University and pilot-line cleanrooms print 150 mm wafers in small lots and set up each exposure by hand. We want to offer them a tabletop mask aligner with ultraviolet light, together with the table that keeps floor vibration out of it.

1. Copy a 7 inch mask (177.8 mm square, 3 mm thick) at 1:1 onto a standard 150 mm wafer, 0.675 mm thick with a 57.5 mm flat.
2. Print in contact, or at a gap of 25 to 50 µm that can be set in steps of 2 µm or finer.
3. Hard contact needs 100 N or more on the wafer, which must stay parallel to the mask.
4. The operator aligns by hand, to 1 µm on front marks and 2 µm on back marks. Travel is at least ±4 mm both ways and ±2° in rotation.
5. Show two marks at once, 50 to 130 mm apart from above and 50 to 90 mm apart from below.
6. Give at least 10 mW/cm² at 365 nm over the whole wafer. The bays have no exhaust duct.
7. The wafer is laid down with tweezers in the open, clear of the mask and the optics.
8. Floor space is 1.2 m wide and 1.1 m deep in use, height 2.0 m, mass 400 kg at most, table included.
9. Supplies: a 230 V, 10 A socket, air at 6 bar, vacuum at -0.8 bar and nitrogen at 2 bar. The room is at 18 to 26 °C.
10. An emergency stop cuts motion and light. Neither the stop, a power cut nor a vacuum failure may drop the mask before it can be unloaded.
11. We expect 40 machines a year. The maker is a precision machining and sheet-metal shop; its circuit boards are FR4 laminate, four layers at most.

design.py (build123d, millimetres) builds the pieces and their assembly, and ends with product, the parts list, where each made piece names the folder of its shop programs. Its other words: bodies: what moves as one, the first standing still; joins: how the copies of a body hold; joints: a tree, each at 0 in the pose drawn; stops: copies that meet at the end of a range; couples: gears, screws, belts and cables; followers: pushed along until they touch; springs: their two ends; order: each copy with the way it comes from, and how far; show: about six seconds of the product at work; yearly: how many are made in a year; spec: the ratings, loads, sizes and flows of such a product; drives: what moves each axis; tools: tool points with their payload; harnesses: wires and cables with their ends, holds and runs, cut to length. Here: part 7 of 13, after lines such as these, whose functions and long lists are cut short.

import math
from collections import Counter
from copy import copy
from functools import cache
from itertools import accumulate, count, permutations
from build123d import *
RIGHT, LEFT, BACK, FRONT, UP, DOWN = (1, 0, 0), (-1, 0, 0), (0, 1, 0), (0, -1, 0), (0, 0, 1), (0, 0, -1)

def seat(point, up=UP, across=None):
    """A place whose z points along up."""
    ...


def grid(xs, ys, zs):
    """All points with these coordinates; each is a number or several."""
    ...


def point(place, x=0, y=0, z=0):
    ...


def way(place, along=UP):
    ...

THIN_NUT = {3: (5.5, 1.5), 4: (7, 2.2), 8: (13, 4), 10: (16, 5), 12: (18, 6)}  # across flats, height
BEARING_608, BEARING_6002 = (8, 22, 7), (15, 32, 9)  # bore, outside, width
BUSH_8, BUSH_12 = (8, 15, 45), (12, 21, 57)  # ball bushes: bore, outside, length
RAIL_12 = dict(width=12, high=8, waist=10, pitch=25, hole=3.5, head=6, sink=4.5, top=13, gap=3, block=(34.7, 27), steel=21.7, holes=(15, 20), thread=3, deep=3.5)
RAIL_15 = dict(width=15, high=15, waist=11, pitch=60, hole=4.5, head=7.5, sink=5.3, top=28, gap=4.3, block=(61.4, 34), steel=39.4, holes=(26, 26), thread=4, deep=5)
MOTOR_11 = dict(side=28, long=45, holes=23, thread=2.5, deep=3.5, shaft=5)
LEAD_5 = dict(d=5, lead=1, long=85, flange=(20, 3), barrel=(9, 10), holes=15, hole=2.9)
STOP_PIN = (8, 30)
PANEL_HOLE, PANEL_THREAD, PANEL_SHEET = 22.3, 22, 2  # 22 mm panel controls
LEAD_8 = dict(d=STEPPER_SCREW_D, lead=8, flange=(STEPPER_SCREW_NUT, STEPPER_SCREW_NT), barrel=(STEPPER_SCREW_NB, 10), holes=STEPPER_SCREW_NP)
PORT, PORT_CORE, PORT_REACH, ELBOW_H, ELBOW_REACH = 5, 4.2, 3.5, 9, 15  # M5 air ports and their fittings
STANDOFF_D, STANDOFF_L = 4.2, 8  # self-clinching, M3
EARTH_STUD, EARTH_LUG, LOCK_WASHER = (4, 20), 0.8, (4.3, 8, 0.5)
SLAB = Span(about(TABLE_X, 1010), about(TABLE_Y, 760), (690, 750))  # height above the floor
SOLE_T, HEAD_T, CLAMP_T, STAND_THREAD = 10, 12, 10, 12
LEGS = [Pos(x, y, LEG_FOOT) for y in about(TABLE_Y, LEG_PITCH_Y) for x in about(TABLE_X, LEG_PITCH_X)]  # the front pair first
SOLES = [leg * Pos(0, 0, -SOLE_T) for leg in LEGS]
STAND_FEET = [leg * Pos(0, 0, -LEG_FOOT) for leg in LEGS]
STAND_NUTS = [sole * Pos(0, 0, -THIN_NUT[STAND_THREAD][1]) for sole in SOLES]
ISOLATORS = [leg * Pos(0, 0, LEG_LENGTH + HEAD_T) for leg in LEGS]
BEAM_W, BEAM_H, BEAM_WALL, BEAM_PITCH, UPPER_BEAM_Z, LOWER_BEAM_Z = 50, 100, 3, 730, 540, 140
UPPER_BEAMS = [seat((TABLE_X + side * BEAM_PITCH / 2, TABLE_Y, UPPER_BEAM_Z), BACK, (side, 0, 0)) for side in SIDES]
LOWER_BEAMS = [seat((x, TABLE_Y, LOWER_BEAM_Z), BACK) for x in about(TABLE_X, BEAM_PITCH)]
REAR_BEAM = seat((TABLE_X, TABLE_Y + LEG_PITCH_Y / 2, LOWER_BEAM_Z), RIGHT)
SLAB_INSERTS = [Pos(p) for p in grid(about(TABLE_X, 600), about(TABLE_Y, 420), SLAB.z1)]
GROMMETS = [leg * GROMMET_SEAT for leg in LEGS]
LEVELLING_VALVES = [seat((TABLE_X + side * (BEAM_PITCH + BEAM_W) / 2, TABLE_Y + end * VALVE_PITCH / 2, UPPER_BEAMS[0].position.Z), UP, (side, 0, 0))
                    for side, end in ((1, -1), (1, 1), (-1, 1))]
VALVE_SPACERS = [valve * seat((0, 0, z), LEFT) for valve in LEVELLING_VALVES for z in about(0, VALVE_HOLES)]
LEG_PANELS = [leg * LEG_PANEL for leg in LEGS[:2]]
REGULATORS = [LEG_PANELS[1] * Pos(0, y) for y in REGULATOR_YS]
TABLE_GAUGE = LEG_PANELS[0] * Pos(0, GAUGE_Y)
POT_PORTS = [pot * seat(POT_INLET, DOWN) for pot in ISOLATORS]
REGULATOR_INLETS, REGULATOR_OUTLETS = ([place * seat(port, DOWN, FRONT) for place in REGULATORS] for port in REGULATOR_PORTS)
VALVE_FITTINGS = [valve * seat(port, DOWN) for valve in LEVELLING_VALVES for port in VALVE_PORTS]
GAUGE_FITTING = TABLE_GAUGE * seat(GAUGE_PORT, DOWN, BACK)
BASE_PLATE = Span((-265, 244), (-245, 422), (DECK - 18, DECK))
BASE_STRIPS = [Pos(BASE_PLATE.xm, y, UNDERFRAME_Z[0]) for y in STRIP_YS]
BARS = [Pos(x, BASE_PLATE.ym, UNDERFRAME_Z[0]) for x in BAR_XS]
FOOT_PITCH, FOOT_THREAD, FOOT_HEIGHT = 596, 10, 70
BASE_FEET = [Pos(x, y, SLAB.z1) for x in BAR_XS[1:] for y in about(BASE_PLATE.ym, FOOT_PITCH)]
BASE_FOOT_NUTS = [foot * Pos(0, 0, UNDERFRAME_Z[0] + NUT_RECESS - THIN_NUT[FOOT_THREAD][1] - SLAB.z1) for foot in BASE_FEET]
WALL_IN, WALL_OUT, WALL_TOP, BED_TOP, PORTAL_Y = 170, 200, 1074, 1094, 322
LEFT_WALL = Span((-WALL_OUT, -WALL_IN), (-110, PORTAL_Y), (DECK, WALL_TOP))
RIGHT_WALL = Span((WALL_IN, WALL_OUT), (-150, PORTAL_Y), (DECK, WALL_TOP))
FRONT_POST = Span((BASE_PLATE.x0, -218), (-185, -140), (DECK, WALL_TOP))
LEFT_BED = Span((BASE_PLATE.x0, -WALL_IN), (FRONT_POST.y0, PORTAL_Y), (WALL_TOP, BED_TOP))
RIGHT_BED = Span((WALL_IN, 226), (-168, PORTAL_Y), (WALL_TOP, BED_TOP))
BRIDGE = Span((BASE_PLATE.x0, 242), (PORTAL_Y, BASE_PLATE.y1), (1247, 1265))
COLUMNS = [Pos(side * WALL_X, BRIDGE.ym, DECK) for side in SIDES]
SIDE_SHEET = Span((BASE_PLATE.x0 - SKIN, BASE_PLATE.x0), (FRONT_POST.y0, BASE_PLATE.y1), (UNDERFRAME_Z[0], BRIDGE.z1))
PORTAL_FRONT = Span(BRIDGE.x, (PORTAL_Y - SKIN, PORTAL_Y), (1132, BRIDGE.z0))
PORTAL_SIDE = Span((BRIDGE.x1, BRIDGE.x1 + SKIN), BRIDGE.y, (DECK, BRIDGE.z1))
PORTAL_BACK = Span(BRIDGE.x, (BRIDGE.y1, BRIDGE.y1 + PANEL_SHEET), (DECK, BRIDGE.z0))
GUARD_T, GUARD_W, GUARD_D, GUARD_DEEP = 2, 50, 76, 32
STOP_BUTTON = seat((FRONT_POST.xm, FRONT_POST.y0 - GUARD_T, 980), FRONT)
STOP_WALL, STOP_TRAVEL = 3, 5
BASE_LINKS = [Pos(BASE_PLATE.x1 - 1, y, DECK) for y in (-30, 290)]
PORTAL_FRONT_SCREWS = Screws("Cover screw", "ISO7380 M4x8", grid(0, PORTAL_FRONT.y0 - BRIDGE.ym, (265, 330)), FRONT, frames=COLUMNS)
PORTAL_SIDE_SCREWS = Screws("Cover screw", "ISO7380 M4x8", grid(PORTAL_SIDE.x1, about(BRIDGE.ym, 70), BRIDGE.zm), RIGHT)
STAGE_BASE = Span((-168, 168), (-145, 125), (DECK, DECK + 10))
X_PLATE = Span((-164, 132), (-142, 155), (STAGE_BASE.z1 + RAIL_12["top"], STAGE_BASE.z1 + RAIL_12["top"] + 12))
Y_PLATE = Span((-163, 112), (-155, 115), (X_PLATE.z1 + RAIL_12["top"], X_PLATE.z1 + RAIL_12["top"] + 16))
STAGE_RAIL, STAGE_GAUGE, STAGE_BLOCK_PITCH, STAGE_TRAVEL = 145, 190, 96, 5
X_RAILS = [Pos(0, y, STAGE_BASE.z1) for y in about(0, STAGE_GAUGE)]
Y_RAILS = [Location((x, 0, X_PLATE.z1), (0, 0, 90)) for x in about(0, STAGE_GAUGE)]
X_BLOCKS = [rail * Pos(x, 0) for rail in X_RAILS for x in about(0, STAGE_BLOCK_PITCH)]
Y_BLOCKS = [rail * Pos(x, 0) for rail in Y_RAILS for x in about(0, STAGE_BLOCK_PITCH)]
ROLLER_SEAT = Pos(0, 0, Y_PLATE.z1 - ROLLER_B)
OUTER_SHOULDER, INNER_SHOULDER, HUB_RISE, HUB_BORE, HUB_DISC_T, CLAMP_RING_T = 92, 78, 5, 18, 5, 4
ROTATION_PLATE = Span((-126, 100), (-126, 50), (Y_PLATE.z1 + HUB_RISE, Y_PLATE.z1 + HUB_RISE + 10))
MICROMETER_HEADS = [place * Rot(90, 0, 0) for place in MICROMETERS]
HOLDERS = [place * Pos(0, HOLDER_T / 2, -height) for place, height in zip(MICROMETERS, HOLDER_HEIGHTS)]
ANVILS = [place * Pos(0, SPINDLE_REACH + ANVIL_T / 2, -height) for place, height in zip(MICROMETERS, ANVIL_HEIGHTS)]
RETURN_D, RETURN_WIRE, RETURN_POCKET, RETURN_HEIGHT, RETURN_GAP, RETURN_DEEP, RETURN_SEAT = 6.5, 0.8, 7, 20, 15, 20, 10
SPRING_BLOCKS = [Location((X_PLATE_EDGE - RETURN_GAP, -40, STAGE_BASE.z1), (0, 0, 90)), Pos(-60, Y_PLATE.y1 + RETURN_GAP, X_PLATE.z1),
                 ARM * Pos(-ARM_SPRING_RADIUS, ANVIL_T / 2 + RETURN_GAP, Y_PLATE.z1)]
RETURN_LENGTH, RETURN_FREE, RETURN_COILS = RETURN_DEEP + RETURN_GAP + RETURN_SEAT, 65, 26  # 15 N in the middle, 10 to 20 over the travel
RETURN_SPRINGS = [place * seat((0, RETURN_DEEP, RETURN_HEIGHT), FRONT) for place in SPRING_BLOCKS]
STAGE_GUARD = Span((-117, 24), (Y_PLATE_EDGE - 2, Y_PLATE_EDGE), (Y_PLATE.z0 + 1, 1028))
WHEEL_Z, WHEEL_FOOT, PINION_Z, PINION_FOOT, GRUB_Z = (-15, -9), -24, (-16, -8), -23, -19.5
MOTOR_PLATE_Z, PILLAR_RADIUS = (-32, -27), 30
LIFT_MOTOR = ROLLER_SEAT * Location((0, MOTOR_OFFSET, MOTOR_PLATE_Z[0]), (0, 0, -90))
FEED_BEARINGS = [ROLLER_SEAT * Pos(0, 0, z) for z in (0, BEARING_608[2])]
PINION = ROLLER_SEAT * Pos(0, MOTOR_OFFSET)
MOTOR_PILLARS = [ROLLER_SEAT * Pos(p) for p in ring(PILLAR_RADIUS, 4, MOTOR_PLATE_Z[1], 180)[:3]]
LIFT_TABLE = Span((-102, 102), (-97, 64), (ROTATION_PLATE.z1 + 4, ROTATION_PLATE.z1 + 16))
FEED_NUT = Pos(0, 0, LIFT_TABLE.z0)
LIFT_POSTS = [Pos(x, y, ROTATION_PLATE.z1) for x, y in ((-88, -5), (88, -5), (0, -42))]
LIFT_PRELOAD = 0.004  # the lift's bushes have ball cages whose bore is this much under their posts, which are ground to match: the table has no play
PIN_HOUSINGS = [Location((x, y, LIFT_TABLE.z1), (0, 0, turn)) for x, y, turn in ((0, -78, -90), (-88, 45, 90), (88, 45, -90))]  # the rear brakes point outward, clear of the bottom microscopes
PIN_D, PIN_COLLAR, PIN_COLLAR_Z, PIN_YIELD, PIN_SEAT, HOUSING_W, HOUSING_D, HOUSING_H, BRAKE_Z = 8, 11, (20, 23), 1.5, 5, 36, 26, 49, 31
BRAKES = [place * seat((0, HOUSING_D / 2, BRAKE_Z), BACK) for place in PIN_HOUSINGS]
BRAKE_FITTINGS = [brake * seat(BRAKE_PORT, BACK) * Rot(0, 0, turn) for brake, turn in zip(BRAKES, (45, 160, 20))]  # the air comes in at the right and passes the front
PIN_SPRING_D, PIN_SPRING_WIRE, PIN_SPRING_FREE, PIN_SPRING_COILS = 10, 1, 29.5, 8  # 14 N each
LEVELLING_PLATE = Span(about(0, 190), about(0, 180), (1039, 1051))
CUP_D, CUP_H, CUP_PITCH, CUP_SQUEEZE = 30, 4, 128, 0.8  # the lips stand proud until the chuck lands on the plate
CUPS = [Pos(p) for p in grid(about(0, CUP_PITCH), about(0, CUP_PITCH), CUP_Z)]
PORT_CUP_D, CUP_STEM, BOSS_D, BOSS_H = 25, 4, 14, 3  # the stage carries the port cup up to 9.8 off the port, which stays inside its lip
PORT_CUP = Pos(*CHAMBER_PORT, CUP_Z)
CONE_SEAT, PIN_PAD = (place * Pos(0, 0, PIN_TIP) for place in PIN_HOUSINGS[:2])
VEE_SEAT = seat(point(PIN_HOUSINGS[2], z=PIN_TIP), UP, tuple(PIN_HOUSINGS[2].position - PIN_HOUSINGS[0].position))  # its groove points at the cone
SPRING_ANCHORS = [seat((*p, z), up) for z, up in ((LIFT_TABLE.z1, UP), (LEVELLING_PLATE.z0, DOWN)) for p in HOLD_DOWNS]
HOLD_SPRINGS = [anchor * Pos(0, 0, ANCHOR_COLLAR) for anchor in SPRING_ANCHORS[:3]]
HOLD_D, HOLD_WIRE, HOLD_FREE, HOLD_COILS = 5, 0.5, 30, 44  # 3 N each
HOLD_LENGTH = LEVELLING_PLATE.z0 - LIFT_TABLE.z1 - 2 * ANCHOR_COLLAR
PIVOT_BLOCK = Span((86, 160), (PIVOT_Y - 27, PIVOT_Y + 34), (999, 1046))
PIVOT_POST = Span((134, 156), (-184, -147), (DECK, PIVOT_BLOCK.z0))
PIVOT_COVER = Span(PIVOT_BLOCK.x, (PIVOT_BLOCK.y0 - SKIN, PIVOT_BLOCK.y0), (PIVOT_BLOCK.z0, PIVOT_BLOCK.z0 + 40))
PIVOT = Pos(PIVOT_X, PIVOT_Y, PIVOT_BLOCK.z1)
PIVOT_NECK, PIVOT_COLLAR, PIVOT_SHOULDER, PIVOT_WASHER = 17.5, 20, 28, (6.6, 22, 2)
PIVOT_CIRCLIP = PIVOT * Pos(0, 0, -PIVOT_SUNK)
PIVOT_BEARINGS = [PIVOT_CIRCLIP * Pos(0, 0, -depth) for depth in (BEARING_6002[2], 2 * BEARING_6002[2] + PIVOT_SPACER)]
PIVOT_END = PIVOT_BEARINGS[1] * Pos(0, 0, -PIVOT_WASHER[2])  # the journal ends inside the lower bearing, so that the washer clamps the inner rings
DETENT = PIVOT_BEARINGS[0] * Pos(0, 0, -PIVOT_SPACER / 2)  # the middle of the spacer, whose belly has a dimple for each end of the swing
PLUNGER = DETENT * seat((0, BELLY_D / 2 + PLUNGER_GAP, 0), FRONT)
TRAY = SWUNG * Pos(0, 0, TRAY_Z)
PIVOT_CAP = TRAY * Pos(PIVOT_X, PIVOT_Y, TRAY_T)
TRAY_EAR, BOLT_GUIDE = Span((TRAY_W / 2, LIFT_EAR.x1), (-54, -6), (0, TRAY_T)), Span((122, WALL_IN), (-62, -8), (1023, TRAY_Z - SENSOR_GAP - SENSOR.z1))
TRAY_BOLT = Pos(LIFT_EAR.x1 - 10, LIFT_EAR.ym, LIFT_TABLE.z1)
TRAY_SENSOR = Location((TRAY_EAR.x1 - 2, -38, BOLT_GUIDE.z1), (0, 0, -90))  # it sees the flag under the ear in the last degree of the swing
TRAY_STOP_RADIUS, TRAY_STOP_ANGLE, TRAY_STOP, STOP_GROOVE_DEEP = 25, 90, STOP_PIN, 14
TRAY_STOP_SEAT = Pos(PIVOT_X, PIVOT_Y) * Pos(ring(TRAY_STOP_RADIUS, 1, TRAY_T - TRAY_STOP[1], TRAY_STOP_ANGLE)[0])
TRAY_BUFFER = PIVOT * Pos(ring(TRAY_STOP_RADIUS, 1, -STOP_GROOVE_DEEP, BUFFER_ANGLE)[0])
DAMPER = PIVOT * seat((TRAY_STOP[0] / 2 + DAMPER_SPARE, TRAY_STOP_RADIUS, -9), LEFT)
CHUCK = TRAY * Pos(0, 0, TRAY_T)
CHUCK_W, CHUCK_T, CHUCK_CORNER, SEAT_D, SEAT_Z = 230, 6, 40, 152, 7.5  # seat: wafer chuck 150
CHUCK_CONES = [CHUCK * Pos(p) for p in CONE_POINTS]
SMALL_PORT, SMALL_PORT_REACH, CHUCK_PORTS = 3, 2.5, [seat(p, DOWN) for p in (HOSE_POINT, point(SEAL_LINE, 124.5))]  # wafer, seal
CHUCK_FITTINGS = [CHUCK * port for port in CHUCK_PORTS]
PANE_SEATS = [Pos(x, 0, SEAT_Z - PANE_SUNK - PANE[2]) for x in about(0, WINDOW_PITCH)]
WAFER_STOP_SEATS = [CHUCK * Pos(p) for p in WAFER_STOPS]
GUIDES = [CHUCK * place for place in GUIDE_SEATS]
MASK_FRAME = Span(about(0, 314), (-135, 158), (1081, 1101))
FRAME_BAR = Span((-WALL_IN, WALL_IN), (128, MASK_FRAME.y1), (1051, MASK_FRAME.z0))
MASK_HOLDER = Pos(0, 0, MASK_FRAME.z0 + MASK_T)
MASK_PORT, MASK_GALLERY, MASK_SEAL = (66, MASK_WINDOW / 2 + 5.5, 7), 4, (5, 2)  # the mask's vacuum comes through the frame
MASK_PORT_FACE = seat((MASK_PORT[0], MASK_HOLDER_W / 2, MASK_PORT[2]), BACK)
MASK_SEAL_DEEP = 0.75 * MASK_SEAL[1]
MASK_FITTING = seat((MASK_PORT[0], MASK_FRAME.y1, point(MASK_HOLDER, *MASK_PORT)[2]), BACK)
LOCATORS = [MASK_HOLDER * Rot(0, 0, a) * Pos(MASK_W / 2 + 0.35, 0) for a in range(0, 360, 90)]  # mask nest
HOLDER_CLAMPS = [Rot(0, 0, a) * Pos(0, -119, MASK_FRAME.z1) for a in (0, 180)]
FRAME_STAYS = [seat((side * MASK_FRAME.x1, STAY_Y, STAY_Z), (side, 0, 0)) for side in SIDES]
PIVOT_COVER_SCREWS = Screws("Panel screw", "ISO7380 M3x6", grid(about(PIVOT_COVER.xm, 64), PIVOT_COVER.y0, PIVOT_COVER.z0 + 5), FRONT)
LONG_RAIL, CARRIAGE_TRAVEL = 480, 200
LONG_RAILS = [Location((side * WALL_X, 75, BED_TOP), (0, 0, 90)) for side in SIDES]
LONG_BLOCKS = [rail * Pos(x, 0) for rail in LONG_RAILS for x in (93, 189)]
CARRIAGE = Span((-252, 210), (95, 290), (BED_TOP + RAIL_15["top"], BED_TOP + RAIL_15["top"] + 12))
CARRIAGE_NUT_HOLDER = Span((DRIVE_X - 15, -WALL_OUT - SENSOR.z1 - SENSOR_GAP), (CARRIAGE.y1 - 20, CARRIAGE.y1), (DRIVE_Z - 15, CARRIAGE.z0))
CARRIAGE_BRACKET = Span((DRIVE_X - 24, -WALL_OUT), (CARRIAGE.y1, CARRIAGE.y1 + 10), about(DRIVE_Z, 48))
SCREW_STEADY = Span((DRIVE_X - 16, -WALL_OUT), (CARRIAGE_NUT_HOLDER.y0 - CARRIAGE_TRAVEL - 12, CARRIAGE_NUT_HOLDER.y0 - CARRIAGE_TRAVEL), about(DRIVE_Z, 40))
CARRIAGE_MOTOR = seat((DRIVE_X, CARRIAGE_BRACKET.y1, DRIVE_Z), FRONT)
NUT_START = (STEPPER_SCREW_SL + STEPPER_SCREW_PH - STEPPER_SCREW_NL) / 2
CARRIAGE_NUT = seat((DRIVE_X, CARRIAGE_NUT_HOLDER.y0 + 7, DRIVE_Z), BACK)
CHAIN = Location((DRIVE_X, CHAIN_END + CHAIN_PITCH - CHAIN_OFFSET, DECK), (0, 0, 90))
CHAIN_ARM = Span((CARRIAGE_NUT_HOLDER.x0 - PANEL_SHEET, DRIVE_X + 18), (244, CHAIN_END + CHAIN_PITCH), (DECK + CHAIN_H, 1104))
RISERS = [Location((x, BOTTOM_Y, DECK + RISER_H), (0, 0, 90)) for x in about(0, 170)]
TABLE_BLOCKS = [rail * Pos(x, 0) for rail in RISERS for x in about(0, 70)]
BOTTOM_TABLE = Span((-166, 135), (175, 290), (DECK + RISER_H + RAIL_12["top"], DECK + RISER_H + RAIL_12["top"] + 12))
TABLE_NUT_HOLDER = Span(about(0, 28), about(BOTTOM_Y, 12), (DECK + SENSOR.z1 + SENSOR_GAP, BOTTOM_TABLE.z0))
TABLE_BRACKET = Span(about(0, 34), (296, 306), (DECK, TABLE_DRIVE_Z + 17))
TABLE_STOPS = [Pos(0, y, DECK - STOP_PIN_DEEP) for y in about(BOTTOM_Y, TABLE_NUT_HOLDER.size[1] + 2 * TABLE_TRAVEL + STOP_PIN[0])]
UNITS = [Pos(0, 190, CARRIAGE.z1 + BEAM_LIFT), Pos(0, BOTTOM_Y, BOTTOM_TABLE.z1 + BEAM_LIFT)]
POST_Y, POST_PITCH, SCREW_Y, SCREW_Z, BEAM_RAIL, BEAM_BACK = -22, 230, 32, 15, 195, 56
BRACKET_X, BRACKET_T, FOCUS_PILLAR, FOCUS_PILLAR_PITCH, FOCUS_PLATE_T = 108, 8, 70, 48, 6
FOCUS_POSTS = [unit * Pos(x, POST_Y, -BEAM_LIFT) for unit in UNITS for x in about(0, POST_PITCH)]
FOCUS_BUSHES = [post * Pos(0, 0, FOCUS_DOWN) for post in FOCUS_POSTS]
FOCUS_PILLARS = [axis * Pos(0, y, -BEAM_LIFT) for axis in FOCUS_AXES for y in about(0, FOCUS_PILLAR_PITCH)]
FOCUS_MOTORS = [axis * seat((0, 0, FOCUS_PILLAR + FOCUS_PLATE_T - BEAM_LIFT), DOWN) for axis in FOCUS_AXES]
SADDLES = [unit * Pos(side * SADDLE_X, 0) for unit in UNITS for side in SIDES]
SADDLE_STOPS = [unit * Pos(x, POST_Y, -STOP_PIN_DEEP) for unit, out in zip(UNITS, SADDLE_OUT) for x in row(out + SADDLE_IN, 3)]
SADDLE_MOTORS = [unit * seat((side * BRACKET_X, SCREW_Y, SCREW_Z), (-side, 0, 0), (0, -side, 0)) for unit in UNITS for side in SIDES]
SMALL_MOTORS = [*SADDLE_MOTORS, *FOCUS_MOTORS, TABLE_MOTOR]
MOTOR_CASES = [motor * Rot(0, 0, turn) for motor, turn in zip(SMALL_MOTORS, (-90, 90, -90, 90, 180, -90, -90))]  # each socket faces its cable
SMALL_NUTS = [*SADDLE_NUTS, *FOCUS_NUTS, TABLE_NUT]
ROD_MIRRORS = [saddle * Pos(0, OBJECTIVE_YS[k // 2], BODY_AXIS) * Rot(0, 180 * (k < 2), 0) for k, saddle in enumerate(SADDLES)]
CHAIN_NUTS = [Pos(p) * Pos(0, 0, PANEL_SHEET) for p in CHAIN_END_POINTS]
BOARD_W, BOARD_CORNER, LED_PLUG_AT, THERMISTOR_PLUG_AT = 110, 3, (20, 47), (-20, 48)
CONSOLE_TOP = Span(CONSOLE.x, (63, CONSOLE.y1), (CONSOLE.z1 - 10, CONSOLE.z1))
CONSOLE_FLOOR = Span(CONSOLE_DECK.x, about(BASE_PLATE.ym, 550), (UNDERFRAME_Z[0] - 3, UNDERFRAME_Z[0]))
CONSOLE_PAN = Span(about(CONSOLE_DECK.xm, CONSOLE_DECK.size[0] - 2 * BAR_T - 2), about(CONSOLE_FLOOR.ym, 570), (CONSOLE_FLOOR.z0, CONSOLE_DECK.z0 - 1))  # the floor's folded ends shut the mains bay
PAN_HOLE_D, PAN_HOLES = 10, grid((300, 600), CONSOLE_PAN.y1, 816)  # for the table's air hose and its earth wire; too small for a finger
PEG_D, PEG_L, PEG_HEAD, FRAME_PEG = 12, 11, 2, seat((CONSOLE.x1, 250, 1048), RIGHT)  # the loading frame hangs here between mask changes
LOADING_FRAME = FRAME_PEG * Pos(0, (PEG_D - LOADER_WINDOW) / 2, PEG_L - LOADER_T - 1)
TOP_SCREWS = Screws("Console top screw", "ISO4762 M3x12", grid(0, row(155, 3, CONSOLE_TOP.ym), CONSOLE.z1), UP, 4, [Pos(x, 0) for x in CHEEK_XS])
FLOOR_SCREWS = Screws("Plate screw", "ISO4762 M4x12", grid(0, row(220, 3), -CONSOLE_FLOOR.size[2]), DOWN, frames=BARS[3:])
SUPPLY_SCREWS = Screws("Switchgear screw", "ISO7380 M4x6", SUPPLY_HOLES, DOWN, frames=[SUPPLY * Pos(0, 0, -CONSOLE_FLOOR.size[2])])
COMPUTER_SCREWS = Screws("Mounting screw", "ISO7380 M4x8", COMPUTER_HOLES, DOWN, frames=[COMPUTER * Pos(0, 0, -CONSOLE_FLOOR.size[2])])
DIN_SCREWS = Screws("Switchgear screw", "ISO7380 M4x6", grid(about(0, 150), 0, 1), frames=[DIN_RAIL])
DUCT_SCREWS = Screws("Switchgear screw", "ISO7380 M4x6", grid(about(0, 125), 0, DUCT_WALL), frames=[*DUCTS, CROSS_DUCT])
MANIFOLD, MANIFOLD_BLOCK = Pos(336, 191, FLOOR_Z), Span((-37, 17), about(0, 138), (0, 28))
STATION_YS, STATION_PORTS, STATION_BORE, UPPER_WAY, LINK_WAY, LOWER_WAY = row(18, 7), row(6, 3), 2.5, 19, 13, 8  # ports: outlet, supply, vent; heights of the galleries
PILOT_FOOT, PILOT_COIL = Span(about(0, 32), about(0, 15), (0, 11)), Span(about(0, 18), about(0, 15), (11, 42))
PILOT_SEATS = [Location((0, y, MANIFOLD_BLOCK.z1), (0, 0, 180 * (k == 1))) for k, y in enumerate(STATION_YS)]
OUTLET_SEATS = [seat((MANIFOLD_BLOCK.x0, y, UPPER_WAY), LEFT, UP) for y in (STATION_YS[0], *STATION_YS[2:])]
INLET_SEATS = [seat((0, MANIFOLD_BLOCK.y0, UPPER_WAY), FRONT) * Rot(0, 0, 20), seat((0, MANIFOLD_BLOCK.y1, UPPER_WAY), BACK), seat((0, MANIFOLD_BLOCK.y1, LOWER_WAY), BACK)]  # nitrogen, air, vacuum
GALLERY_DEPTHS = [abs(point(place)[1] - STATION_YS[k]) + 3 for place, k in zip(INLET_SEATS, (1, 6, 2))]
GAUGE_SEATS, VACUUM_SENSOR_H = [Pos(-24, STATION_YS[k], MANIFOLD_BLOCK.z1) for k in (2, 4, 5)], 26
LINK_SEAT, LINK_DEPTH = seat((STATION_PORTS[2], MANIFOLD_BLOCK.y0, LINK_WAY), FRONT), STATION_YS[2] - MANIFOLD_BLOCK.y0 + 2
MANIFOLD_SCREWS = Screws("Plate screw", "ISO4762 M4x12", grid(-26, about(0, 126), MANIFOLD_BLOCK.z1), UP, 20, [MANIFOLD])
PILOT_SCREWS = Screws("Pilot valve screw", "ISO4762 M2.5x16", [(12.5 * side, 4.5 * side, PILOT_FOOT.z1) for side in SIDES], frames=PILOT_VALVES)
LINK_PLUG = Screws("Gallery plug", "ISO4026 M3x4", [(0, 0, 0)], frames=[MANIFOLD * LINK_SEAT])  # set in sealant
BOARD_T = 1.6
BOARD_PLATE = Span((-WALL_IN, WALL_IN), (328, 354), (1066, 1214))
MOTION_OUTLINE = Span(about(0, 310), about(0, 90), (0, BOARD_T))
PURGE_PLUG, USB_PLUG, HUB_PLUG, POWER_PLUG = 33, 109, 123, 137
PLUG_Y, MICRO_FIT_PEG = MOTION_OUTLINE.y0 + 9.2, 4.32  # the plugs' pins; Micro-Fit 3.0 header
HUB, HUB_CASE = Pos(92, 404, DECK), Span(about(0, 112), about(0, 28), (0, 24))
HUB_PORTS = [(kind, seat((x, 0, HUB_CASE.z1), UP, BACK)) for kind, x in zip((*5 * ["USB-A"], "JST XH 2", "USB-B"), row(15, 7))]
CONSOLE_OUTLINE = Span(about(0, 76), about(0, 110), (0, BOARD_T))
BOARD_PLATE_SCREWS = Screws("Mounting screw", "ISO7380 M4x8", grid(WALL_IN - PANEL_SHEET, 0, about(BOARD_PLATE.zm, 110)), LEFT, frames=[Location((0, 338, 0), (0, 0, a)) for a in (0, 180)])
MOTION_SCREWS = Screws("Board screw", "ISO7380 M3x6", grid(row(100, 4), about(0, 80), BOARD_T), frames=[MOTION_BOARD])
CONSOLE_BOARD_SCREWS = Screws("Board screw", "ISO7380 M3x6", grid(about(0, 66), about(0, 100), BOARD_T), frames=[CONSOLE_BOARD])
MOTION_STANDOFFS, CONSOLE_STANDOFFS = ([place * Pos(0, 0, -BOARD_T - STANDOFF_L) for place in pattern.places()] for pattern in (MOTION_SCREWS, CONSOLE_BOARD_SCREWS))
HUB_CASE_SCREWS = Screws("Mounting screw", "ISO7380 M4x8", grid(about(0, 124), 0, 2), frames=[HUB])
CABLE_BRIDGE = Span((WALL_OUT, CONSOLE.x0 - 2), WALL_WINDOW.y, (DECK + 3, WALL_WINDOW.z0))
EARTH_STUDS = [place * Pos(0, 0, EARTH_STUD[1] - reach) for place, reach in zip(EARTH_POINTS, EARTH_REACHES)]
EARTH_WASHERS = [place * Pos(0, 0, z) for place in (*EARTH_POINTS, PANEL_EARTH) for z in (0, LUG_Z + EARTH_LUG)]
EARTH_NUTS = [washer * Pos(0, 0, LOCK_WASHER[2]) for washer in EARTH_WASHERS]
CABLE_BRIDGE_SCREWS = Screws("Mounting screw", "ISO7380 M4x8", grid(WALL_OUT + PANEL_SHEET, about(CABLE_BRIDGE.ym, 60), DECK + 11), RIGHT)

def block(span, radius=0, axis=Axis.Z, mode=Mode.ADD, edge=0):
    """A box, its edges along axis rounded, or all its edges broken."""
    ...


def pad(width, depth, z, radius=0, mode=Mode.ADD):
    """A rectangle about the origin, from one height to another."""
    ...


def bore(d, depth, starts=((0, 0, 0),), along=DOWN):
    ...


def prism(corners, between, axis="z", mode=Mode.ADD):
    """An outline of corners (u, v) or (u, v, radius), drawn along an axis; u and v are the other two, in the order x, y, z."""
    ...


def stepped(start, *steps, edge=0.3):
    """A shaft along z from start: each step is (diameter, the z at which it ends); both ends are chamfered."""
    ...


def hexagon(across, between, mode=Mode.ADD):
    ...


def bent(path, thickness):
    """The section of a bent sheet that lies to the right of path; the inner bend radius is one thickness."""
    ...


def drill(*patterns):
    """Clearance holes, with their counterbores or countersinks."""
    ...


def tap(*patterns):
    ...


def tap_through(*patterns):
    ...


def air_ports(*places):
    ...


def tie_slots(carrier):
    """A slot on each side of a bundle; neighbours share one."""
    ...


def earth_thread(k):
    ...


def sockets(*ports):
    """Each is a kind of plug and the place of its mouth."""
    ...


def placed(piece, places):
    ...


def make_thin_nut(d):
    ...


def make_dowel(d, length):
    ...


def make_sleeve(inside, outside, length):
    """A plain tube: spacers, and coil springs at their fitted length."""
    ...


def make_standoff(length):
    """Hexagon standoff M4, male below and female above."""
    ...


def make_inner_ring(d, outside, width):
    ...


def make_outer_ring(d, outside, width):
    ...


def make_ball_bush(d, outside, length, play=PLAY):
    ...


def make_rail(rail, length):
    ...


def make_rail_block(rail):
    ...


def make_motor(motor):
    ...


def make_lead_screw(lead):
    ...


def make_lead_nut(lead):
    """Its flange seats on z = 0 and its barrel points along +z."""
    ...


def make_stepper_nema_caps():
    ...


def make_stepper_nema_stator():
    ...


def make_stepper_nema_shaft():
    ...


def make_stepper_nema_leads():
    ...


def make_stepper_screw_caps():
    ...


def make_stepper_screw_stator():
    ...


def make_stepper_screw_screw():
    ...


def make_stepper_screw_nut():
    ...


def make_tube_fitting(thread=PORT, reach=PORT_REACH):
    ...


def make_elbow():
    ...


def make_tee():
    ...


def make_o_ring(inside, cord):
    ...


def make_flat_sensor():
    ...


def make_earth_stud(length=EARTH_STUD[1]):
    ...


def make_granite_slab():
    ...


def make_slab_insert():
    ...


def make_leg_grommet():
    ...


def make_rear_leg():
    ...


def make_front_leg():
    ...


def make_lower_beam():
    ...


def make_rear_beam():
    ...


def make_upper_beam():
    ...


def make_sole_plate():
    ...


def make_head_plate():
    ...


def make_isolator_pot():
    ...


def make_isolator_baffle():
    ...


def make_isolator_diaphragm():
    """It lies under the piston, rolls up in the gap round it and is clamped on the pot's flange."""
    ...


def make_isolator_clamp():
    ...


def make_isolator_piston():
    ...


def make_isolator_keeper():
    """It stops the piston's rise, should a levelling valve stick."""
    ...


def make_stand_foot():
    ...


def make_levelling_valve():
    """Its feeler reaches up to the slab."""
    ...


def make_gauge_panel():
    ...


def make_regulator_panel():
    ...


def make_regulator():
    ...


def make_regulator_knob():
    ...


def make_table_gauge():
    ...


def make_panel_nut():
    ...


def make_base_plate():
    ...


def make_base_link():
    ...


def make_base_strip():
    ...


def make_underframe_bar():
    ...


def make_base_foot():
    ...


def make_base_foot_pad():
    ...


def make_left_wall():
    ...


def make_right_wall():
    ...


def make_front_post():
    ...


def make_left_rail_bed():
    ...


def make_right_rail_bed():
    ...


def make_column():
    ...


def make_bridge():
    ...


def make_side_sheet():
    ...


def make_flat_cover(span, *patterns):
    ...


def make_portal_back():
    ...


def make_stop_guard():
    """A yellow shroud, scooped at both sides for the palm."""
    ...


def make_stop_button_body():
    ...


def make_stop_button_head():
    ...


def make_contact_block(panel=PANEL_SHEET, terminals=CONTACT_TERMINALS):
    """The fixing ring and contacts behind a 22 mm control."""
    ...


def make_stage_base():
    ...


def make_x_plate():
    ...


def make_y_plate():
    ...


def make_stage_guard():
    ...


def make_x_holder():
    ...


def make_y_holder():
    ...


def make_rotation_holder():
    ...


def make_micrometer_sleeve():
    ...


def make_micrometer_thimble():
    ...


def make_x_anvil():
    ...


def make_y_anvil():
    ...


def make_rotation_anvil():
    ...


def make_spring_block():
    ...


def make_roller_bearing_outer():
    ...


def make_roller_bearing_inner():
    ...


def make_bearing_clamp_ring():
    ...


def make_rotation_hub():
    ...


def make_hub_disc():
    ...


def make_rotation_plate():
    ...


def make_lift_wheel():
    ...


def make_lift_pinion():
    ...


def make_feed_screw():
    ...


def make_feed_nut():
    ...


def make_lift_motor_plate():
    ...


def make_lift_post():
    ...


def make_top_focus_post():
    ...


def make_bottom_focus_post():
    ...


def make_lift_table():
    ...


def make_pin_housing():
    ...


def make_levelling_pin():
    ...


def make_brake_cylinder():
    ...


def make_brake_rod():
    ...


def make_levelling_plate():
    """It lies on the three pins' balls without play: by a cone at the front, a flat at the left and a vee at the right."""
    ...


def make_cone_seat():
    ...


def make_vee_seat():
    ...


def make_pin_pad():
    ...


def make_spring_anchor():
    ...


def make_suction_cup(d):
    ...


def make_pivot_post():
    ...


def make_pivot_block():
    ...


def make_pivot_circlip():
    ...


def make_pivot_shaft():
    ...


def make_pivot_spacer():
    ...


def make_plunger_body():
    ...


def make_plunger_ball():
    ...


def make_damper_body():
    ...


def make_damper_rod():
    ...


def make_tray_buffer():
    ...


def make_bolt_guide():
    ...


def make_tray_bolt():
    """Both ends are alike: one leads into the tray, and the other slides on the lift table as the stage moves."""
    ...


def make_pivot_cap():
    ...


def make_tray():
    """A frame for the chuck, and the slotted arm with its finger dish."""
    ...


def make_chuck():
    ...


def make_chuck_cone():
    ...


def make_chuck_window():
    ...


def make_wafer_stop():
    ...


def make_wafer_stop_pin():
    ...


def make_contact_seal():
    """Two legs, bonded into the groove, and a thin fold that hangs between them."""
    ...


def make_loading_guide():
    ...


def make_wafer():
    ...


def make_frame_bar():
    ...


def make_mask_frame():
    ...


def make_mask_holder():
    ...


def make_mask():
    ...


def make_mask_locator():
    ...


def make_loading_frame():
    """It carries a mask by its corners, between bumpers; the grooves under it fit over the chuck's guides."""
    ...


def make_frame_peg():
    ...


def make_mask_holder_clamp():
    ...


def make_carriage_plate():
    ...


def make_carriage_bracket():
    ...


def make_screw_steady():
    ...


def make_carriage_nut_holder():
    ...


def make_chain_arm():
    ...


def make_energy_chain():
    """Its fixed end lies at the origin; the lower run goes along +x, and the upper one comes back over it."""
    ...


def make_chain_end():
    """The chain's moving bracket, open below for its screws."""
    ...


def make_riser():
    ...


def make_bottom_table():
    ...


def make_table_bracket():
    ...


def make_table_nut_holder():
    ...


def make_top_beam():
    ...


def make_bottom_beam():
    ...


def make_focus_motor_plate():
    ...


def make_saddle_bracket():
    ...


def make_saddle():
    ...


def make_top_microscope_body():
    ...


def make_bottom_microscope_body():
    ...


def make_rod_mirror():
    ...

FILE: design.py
def make_valve_manifold():
    m, (outlet, supply, vent) = MANIFOLD_BLOCK, STATION_PORTS
    vented = (STATION_YS[0], *STATION_YS[3:])
    with BuildPart() as manifold:
        block(m, 2)
        for place, depth in zip(INLET_SEATS, GALLERY_DEPTHS):
            bore(PORT_CORE, depth, [point(place)], way(place, DOWN))
        bore(STATION_BORE, m.z1 - LOWER_WAY, grid(supply, STATION_YS[2:-1], m.z1))
        bore(STATION_BORE, m.z1 - UPPER_WAY, grid(supply, (*STATION_YS[:2], STATION_YS[-1]), m.z1) + grid(outlet, STATION_YS, m.z1) + grid(vent, vented, m.z1))
        bore(STATION_BORE, m.z1 - LINK_WAY, grid(vent, STATION_YS[1:3], m.z1))
        bore(PORT_CORE, outlet - m.x0 + 1.5, grid(m.x0, STATION_YS, UPPER_WAY), RIGHT)
        bore(3, m.x1 - vent + 1.5, grid(m.x1, vented, UPPER_WAY), LEFT)  # vents
        bore(STATION_BORE, LINK_DEPTH, [point(LINK_SEAT)], BACK)
        bore(3, m.z1 - UPPER_WAY, [point(place) for place in GAUGE_SEATS])
        air_ports(*INLET_SEATS, *OUTLET_SEATS, *GAUGE_SEATS)
        drill(MANIFOLD_SCREWS.within())
        tap(PILOT_SCREWS.within(*PILOT_SEATS), LINK_PLUG.within(LINK_SEAT))
    return manifold.part


@cache
def make_pilot_valve():
    with BuildPart() as valve:
        block(PILOT_FOOT, 1)
        block(PILOT_COIL, 2)
        bore(2, 4, grid(STATION_PORTS, 0, 0), UP)
        drill(PILOT_SCREWS.within())
    return valve.part


def make_vacuum_sensor():
    with BuildPart() as sensor:
        hexagon(10, (0, 5))
        stepped(-PORT_REACH, (PORT, 0), (9.5, VACUUM_SENSOR_H - 4), (5, VACUUM_SENSOR_H))
        bore(2, 6, [(0, 0, -PORT_REACH)], UP)
    return sensor.part


def make_board(outline, pattern, pegs=()):
    with BuildPart() as board:
        block(outline, BOARD_CORNER)
        bore(3.2, BOARD_T, [point(place) for place in pattern.seats])
        for x, y in pegs:
            bore(3, BOARD_T, [(x, y, BOARD_T)])
    return board.part


def make_motion_board():
    return make_board(MOTION_OUTLINE, MOTION_SCREWS, [(-POWER_PLUG, PLUG_Y - MICRO_FIT_PEG)])


def make_console_board():
    return make_board(CONSOLE_OUTLINE, CONSOLE_BOARD_SCREWS)


def make_board_plate():
    p = BOARD_PLATE
    with BuildPart(p.datum) as plate:
        prism(bent([(p.x0, p.y0), (p.x0, p.y1), (p.x1, p.y1), (p.x1, p.y0)], PANEL_SHEET), p.z)
        bore(STANDOFF_D, PANEL_SHEET, [point(place) for place in MOTION_STANDOFFS], BACK)
        tie_slots("Board plate")
        drill(BOARD_PLATE_SCREWS)
    return plate.part


def make_usb_hub():
    with BuildPart() as case:
        block(HUB_CASE, 2)
        pad(HUB_CASE.size[0] + 24, 20, (0, 2), 3)
        sockets(*HUB_PORTS)
        drill(HUB_CASE_SCREWS.within())
    return case.part


def make_cable_bridge():
    b = CABLE_BRIDGE
    with BuildPart(b.datum) as bridge:
        prism(bent([(b.x0, b.z0), (b.x0, b.z1), (b.x1, b.z1)], PANEL_SHEET), b.y, "y")
        tie_slots("Cable bridge")
        drill(CABLE_BRIDGE_SCREWS)
    return bridge.part


# ---------------------------------------------------------------- Flat covers and springs
def make_portal_front():
    return make_flat_cover(PORTAL_FRONT, PORTAL_FRONT_SCREWS)


def make_portal_side():
    return make_flat_cover(PORTAL_SIDE, PORTAL_SIDE_SCREWS)


def make_return_spring():
    return make_sleeve(RETURN_D - 2 * RETURN_WIRE, RETURN_D, RETURN_LENGTH)


def make_levelling_spring():
    return make_sleeve(PIN_SPRING_D - 2 * PIN_SPRING_WIRE, PIN_SPRING_D, PIN_COLLAR_Z[0])


def make_pivot_cover():
    return make_flat_cover(PIVOT_COVER, PIVOT_COVER_SCREWS)


def make_hold_down_spring():
    return make_sleeve(HOLD_D - 2 * HOLD_WIRE, HOLD_D, HOLD_LENGTH)


def make_console_top():
    with BuildPart(CONSOLE_TOP.datum) as top:
        block(CONSOLE_TOP)
        drill(TOP_SCREWS)
        earth_thread(4)
    return top.part


def make_console_floor():
    p = CONSOLE_PAN
    with BuildPart(CONSOLE_FLOOR.datum) as floor:
        block(CONSOLE_FLOOR)
        prism(bent([(p.y1, p.z1), (p.y1, p.z0), (p.y0, p.z0), (p.y0, p.z1)], CONSOLE_FLOOR.size[2]), p.x, "x")
        bore(STANDOFF_D, CONSOLE_FLOOR.size[2], [point(place) for place in CONSOLE_STANDOFFS], UP)
        bore(PAN_HOLE_D, CONSOLE_FLOOR.size[2], PAN_HOLES, FRONT)
        drill(FLOOR_SCREWS, SUPPLY_SCREWS, COMPUTER_SCREWS)
        tap_through(DIN_SCREWS, DUCT_SCREWS, MANIFOLD_SCREWS)
    return floor.part


if __name__ == "__main__":
    assembly = Compound(children=[
        SLAB.place * make_granite_slab(),  # Granite slab-1
        *placed(make_slab_insert(), SLAB_INSERTS),  # Slab insert
        *placed(make_front_leg(), LEGS[:2]),  # Front leg
        *placed(make_rear_leg(), LEGS[2:]),  # Rear leg
        *placed(make_upper_beam(), UPPER_BEAMS),  # Upper beam
        *placed(make_lower_beam(), LOWER_BEAMS),  # Lower beam
        REAR_BEAM * make_rear_beam(),  # Rear beam-1
        *placed(make_sole_plate(), SOLES),  # Sole plate
        *placed(make_head_plate(), ISOLATORS),  # Head plate
        *placed(make_stand_foot(), STAND_FEET),  # Stand foot
        *placed(make_thin_nut(STAND_THREAD), STAND_NUTS),  # Stand foot nut
        *placed(make_isolator_pot(), ISOLATORS),  # Isolator pot
        *placed(make_isolator_baffle(), ISOLATORS),  # Isolator baffle
        *placed(make_isolator_diaphragm(), ISOLATORS),  # Isolator diaphragm
        *placed(make_isolator_clamp(), ISOLATORS),  # Isolator clamp
        *placed(make_isolator_piston(), ISOLATORS),  # Isolator piston
        *placed(make_isolator_keeper(), ISOLATORS),  # Isolator keeper
        *placed(make_levelling_valve(), LEVELLING_VALVES),  # Levelling valve
        *placed(make_sleeve(6.4, 10, BEAM_W - BEAM_WALL), VALVE_SPACERS),  # Valve spacer
        LEG_PANELS[0] * make_gauge_panel(),  # Gauge panel-1
        LEG_PANELS[1] * make_regulator_panel(),  # Regulator panel-1
        *placed(make_regulator(), REGULATORS),  # Regulator
        *placed(make_regulator_knob(), REGULATORS),  # Regulator knob
        TABLE_GAUGE * make_table_gauge(),  # Table gauge-1
        TABLE_GAUGE * make_panel_nut(),  # Table gauge nut-1
        *placed(make_leg_grommet(), GROMMETS),  # Leg grommet
        *placed(make_tee(), POT_PORTS[:2]),  # Isolator tee
        *placed(make_tube_fitting(), POT_PORTS[2:]),  # Isolator fitting
        *placed(make_tube_fitting(), VALVE_FITTINGS),  # Valve fitting
        *placed(make_tee(), REGULATOR_INLETS[:2]),  # Regulator tee
        *placed(make_elbow(), [REGULATOR_INLETS[2], *REGULATOR_OUTLETS]),  # Regulator elbow
        GAUGE_FITTING * make_elbow(),  # Gauge elbow-1
        *placed(make_earth_stud(), EARTH_STUDS),  # Earth stud
        *placed(make_thin_nut(4), EARTH_NUTS),  # Earth nut
        *placed(make_sleeve(*LOCK_WASHER), EARTH_WASHERS),  # Earth washer
        BASE_PLATE.place * make_base_plate(),  # Base plate-1
        *placed(make_base_strip(), BASE_STRIPS),  # Base strip
        *placed(make_underframe_bar(), BARS),  # Underframe bar
        *placed(make_thin_nut(FOOT_THREAD), BASE_FOOT_NUTS),  # Base foot nut
        *placed(make_base_foot(), BASE_FEET),  # Base foot
        *placed(make_base_foot_pad(), BASE_FEET),  # Base foot pad
        LEFT_WALL.place * make_left_wall(),  # Left wall-1
        RIGHT_WALL.place * make_right_wall(),  # Right wall-1
        FRONT_POST.place * make_front_post(),  # Front post-1
        LEFT_BED.place * make_left_rail_bed(),  # Left rail bed-1
        RIGHT_BED.place * make_right_rail_bed(),  # Right rail bed-1
        *placed(make_column(), COLUMNS),  # Column
        BRIDGE.place * make_bridge(),  # Bridge-1
        SIDE_SHEET.place * make_side_sheet(),  # Side sheet-1
        PORTAL_FRONT.place * make_portal_front(),  # Portal front-1
        PORTAL_SIDE.place * make_portal_side(),  # Portal side-1
        PORTAL_BACK.place * make_portal_back(),  # Portal back-1
        STOP_BUTTON * make_stop_guard(),  # Stop guard-1
        STOP_BUTTON * make_stop_button_body(),  # Stop button body-1
        STOP_BUTTON * make_stop_button_head(),  # Stop button head-1
        STOP_BUTTON * make_contact_block(GUARD_T + STOP_WALL),  # Stop contacts-1
        STAGE_BASE.place * make_stage_base(),  # Stage base-1
        *placed(make_rail(RAIL_12, STAGE_RAIL), X_RAILS),  # X rail
        *placed(make_rail_block(RAIL_12), X_BLOCKS),  # X rail block
        X_PLATE.place * make_x_plate(),  # X plate-1
        *placed(make_rail(RAIL_12, STAGE_RAIL), Y_RAILS),  # Y rail
        *placed(make_rail_block(RAIL_12), Y_BLOCKS),  # Y rail block
        Y_PLATE.place * make_y_plate(),  # Y plate-1
        STAGE_GUARD.place * make_stage_guard(),  # Stage guard-1
        HOLDERS[0] * make_x_holder(),  # X holder-1
        HOLDERS[1] * make_y_holder(),  # Y holder-1
        HOLDERS[2] * make_rotation_holder(),  # Rotation holder-1
        ANVILS[0] * make_x_anvil(),  # X anvil-1
        ANVILS[1] * make_y_anvil(),  # Y anvil-1
        ANVILS[2] * make_rotation_anvil(),  # Rotation anvil-1
        *placed(make_micrometer_sleeve(), MICROMETER_HEADS),  # Micrometer sleeve
        *placed(make_micrometer_thimble(), MICROMETER_HEADS),  # Micrometer thimble
        *placed(make_spring_block(), SPRING_BLOCKS),  # Spring block
        *placed(make_return_spring(), RETURN_SPRINGS),  # Return spring
        ROLLER_SEAT * make_roller_bearing_outer(),  # Roller bearing outer-1
        ROLLER_SEAT * make_roller_bearing_inner(),  # Roller bearing inner-1
        ROLLER_SEAT * make_bearing_clamp_ring(),  # Bearing clamp ring-1
        ROLLER_SEAT * make_rotation_hub(),  # Rotation hub-1
        ROLLER_SEAT * make_hub_disc(),  # Hub disc-1
        ROTATION_PLATE.place * make_rotation_plate(),  # Rotation plate-1
        *placed(make_outer_ring(*BEARING_608), FEED_BEARINGS),  # Feed bearing outer
        *placed(make_inner_ring(*BEARING_608), FEED_BEARINGS),  # Feed bearing inner
        ROLLER_SEAT * make_feed_screw(),  # Feed screw-1
        ROLLER_SEAT * Pos(0, 0, WHEEL_FOOT - THIN_NUT[8][1]) * make_thin_nut(8),  # Feed screw lock nut-1
        ROLLER_SEAT * make_lift_wheel(),  # Lift wheel-1
        PINION * make_lift_pinion(),  # Lift pinion-1
        LIFT_MOTOR * make_stepper_nema_caps(),  # Lift motor-1
        LIFT_MOTOR * make_stepper_nema_stator(),  # Lift motor stator-1
        LIFT_MOTOR * make_stepper_nema_shaft(),  # Lift motor shaft-1
        LIFT_MOTOR * make_stepper_nema_leads(),  # Lift motor leads-1
        ROLLER_SEAT * make_lift_motor_plate(),  # Lift motor plate-1
        *placed(make_sleeve(4.3, 8, -HUB_DISC_T - MOTOR_PLATE_Z[1]), MOTOR_PILLARS),  # Motor pillar
        FEED_NUT * make_feed_nut(),  # Feed nut-1
        LIFT_TABLE.place * make_lift_table(),  # Lift table-1
        *placed(make_lift_post(), LIFT_POSTS),  # Lift post
        *placed(make_ball_bush(*BUSH_8, -LIFT_PRELOAD), LIFT_POSTS),  # Lift bush
        *placed(make_pin_housing(), PIN_HOUSINGS),  # Pin housing
        *placed(make_levelling_pin(), PIN_HOUSINGS),  # Levelling pin
        *placed(make_levelling_spring(), PIN_HOUSINGS),  # Levelling spring
        *placed(make_brake_cylinder(), BRAKES),  # Brake cylinder
        *placed(make_brake_rod(), BRAKES),  # Brake rod
        LEVELLING_PLATE.place * make_levelling_plate(),  # Levelling plate-1
        *placed(make_suction_cup(CUP_D), CUPS),  # Suction cup
        PORT_CUP * make_suction_cup(PORT_CUP_D),  # Port cup-1
        CONE_SEAT * make_cone_seat(),  # Cone seat-1
        PIN_PAD * make_pin_pad(),  # Pin pad-1
        VEE_SEAT * make_vee_seat(),  # Vee seat-1
        *placed(make_spring_anchor(), SPRING_ANCHORS),  # Spring anchor
        *placed(make_hold_down_spring(), HOLD_SPRINGS),  # Hold-down spring
        *placed(make_tee(), BRAKE_FITTINGS[::2]),  # Brake tee
        BRAKE_FITTINGS[1] * make_elbow(),  # Brake elbow-1
        PIVOT_POST.place * make_pivot_post(),  # Pivot post-1
        PIVOT_BLOCK.place * make_pivot_block(),  # Pivot block-1
        PIVOT_COVER.place * make_pivot_cover(),  # Pivot cover-1
        *placed(make_outer_ring(*BEARING_6002), PIVOT_BEARINGS),  # Pivot bearing outer
        *placed(make_inner_ring(*BEARING_6002), PIVOT_BEARINGS),  # Pivot bearing inner
        DETENT * make_pivot_spacer(),  # Pivot spacer-1
        PLUNGER * make_plunger_body(),  # Ball plunger body-1
        PLUNGER * make_plunger_ball(),  # Ball plunger ball-1

        BOLT_GUIDE.place * make_bolt_guide(),  # Bolt guide-1
        TRAY_BOLT * make_tray_bolt(),  # Tray bolt-1
        TRAY_SENSOR * make_flat_sensor(),  # Tray sensor-1
        PIVOT * make_pivot_shaft(),  # Pivot shaft-1
        PIVOT_CIRCLIP * make_pivot_circlip(),  # Pivot circlip-1
        PIVOT_END * make_sleeve(*PIVOT_WASHER),  # Pivot washer-1
        DAMPER * make_damper_body(),  # Tray damper-1
        DAMPER * make_damper_rod(),  # Tray damper rod-1
        TRAY_BUFFER * make_tray_buffer(),  # Tray buffer-1
        TRAY * make_tray(),  # Tray-1
        PIVOT_CAP * make_pivot_cap(),  # Pivot cap-1
        TRAY * TRAY_STOP_SEAT * make_dowel(*TRAY_STOP),  # Tray stop pin-1
        CHUCK * make_chuck(),  # Chuck-1
        CHUCK * make_contact_seal(),  # Contact seal-1
        *placed(make_chuck_cone(), CHUCK_CONES),  # Chuck cone
        *placed(make_chuck_window(), [CHUCK * place for place in PANE_SEATS]),  # Chuck window
        *placed(make_tube_fitting(SMALL_PORT, SMALL_PORT_REACH), CHUCK_FITTINGS),  # Chuck fitting
        *placed(make_wafer_stop(), WAFER_STOP_SEATS),  # Wafer stop
        *placed(make_wafer_stop_pin(), WAFER_STOP_SEATS),  # Wafer stop pin
        *placed(make_loading_guide(), GUIDES),  # Loading guide
        CHUCK * Pos(0, 0, SEAT_Z) * make_wafer(),  # Wafer-1
        FRAME_BAR.place * make_frame_bar(),  # Frame bar-1
        MASK_FRAME.place * make_mask_frame(),  # Mask frame-1
        *placed(make_sleeve(4.3, 10, WALL_IN - MASK_FRAME.x1), FRAME_STAYS),  # Frame stay
        MASK_HOLDER * make_mask_holder(),  # Mask holder-1
        MASK_HOLDER * MASK_PORT_FACE * Pos(0, 0, -MASK_SEAL_DEEP / 2) * make_o_ring(*MASK_SEAL),  # Mask port seal-1
        MASK_FITTING * make_elbow(),  # Mask elbow-1
        MASK_HOLDER * make_mask(),  # Mask-1
        *placed(make_mask_locator(), LOCATORS),  # Mask locator
        FRAME_PEG * make_frame_peg(),  # Frame peg-1
        LOADING_FRAME * make_loading_frame(),  # Loading frame-1
        *placed(make_mask_holder_clamp(), HOLDER_CLAMPS),  # Mask holder clamp
        *placed(make_rail(RAIL_15, LONG_RAIL), LONG_RAILS),  # Long rail
        *placed(make_rail_block(RAIL_15), LONG_BLOCKS),  # Long rail block
        CARRIAGE.place * make_carriage_plate(),  # Carriage plate-1
        CARRIAGE_BRACKET.place * make_carriage_bracket(),  # Carriage bracket-1
        SCREW_STEADY.place * make_screw_steady(),  # Screw steady-1
        CARRIAGE_NUT_HOLDER.place * make_carriage_nut_holder(),  # Carriage nut holder-1
        CHAIN_ARM.place * make_chain_arm(),  # Chain arm-1
        CHAIN * make_energy_chain(),  # Drag chain-1
        CHAIN * make_chain_end(),  # Drag chain end-1
        *placed(make_thin_nut(3), CHAIN_NUTS),  # Chain end nut
        *placed(make_base_link(), BASE_LINKS),  # Base link
        CARRIAGE_MOTOR * make_stepper_screw_caps(),  # Carriage motor-1
        CARRIAGE_MOTOR * make_stepper_screw_stator(),  # Carriage motor stator-1
        CARRIAGE_MOTOR * make_stepper_screw_screw(),  # Carriage lead screw-1
        CARRIAGE_NUT * seat((0, 0, NUT_START + LEAD_8["barrel"][1]), DOWN) * make_stepper_screw_nut(),  # Carriage nut-1
        *placed(make_riser(), RISERS),  # Riser
        *placed(make_rail(RAIL_12, STAGE_RAIL), RISERS),  # Table rail
        *placed(make_rail_block(RAIL_12), TABLE_BLOCKS),  # Table rail block
        BOTTOM_TABLE.place * make_bottom_table(),  # Bottom table-1
        TABLE_BRACKET.place * make_table_bracket(),  # Table bracket-1
        TABLE_NUT_HOLDER.place * make_table_nut_holder(),  # Table nut holder-1
        *placed(make_dowel(*STOP_PIN), TABLE_STOPS),  # Table stop pin
        UNITS[0] * make_top_beam(),  # Top beam-1
        UNITS[1] * make_bottom_beam(),  # Bottom beam-1
        *placed(make_top_focus_post(), FOCUS_POSTS[:2]),  # Top focus post
        *placed(make_bottom_focus_post(), FOCUS_POSTS[2:]),  # Bottom focus post
        *placed(make_ball_bush(*BUSH_12), FOCUS_BUSHES),  # Focus bush
        *placed(make_standoff(FOCUS_PILLAR), FOCUS_PILLARS),  # Focus pillar
        *placed(make_focus_motor_plate(), FOCUS_MOTORS),  # Focus motor plate
        *placed(make_rail(RAIL_12, BEAM_RAIL), UNITS),  # Beam rail
        *placed(make_rail_block(RAIL_12), SADDLES),  # Beam rail block
        *placed(make_saddle(), SADDLES),  # Saddle
        *placed(make_dowel(*STOP_PIN), SADDLE_STOPS),  # Saddle stop pin
        *placed(make_saddle_bracket(), SADDLE_MOTORS),  # Saddle bracket
        *placed(make_motor(MOTOR_11), MOTOR_CASES),  # Optics motor
        *placed(make_lead_screw(LEAD_5), SMALL_MOTORS),  # Optics lead screw
        *placed(make_lead_nut(LEAD_5), SMALL_NUTS),  # Optics lead nut
        *placed(make_top_microscope_body(), SADDLES[:2]),  # Top microscope body
        *placed(make_bottom_microscope_body(), SADDLES[2:]),  # Bottom microscope body
        *placed(make_rod_mirror(), ROD_MIRRORS),  # Rod mirror
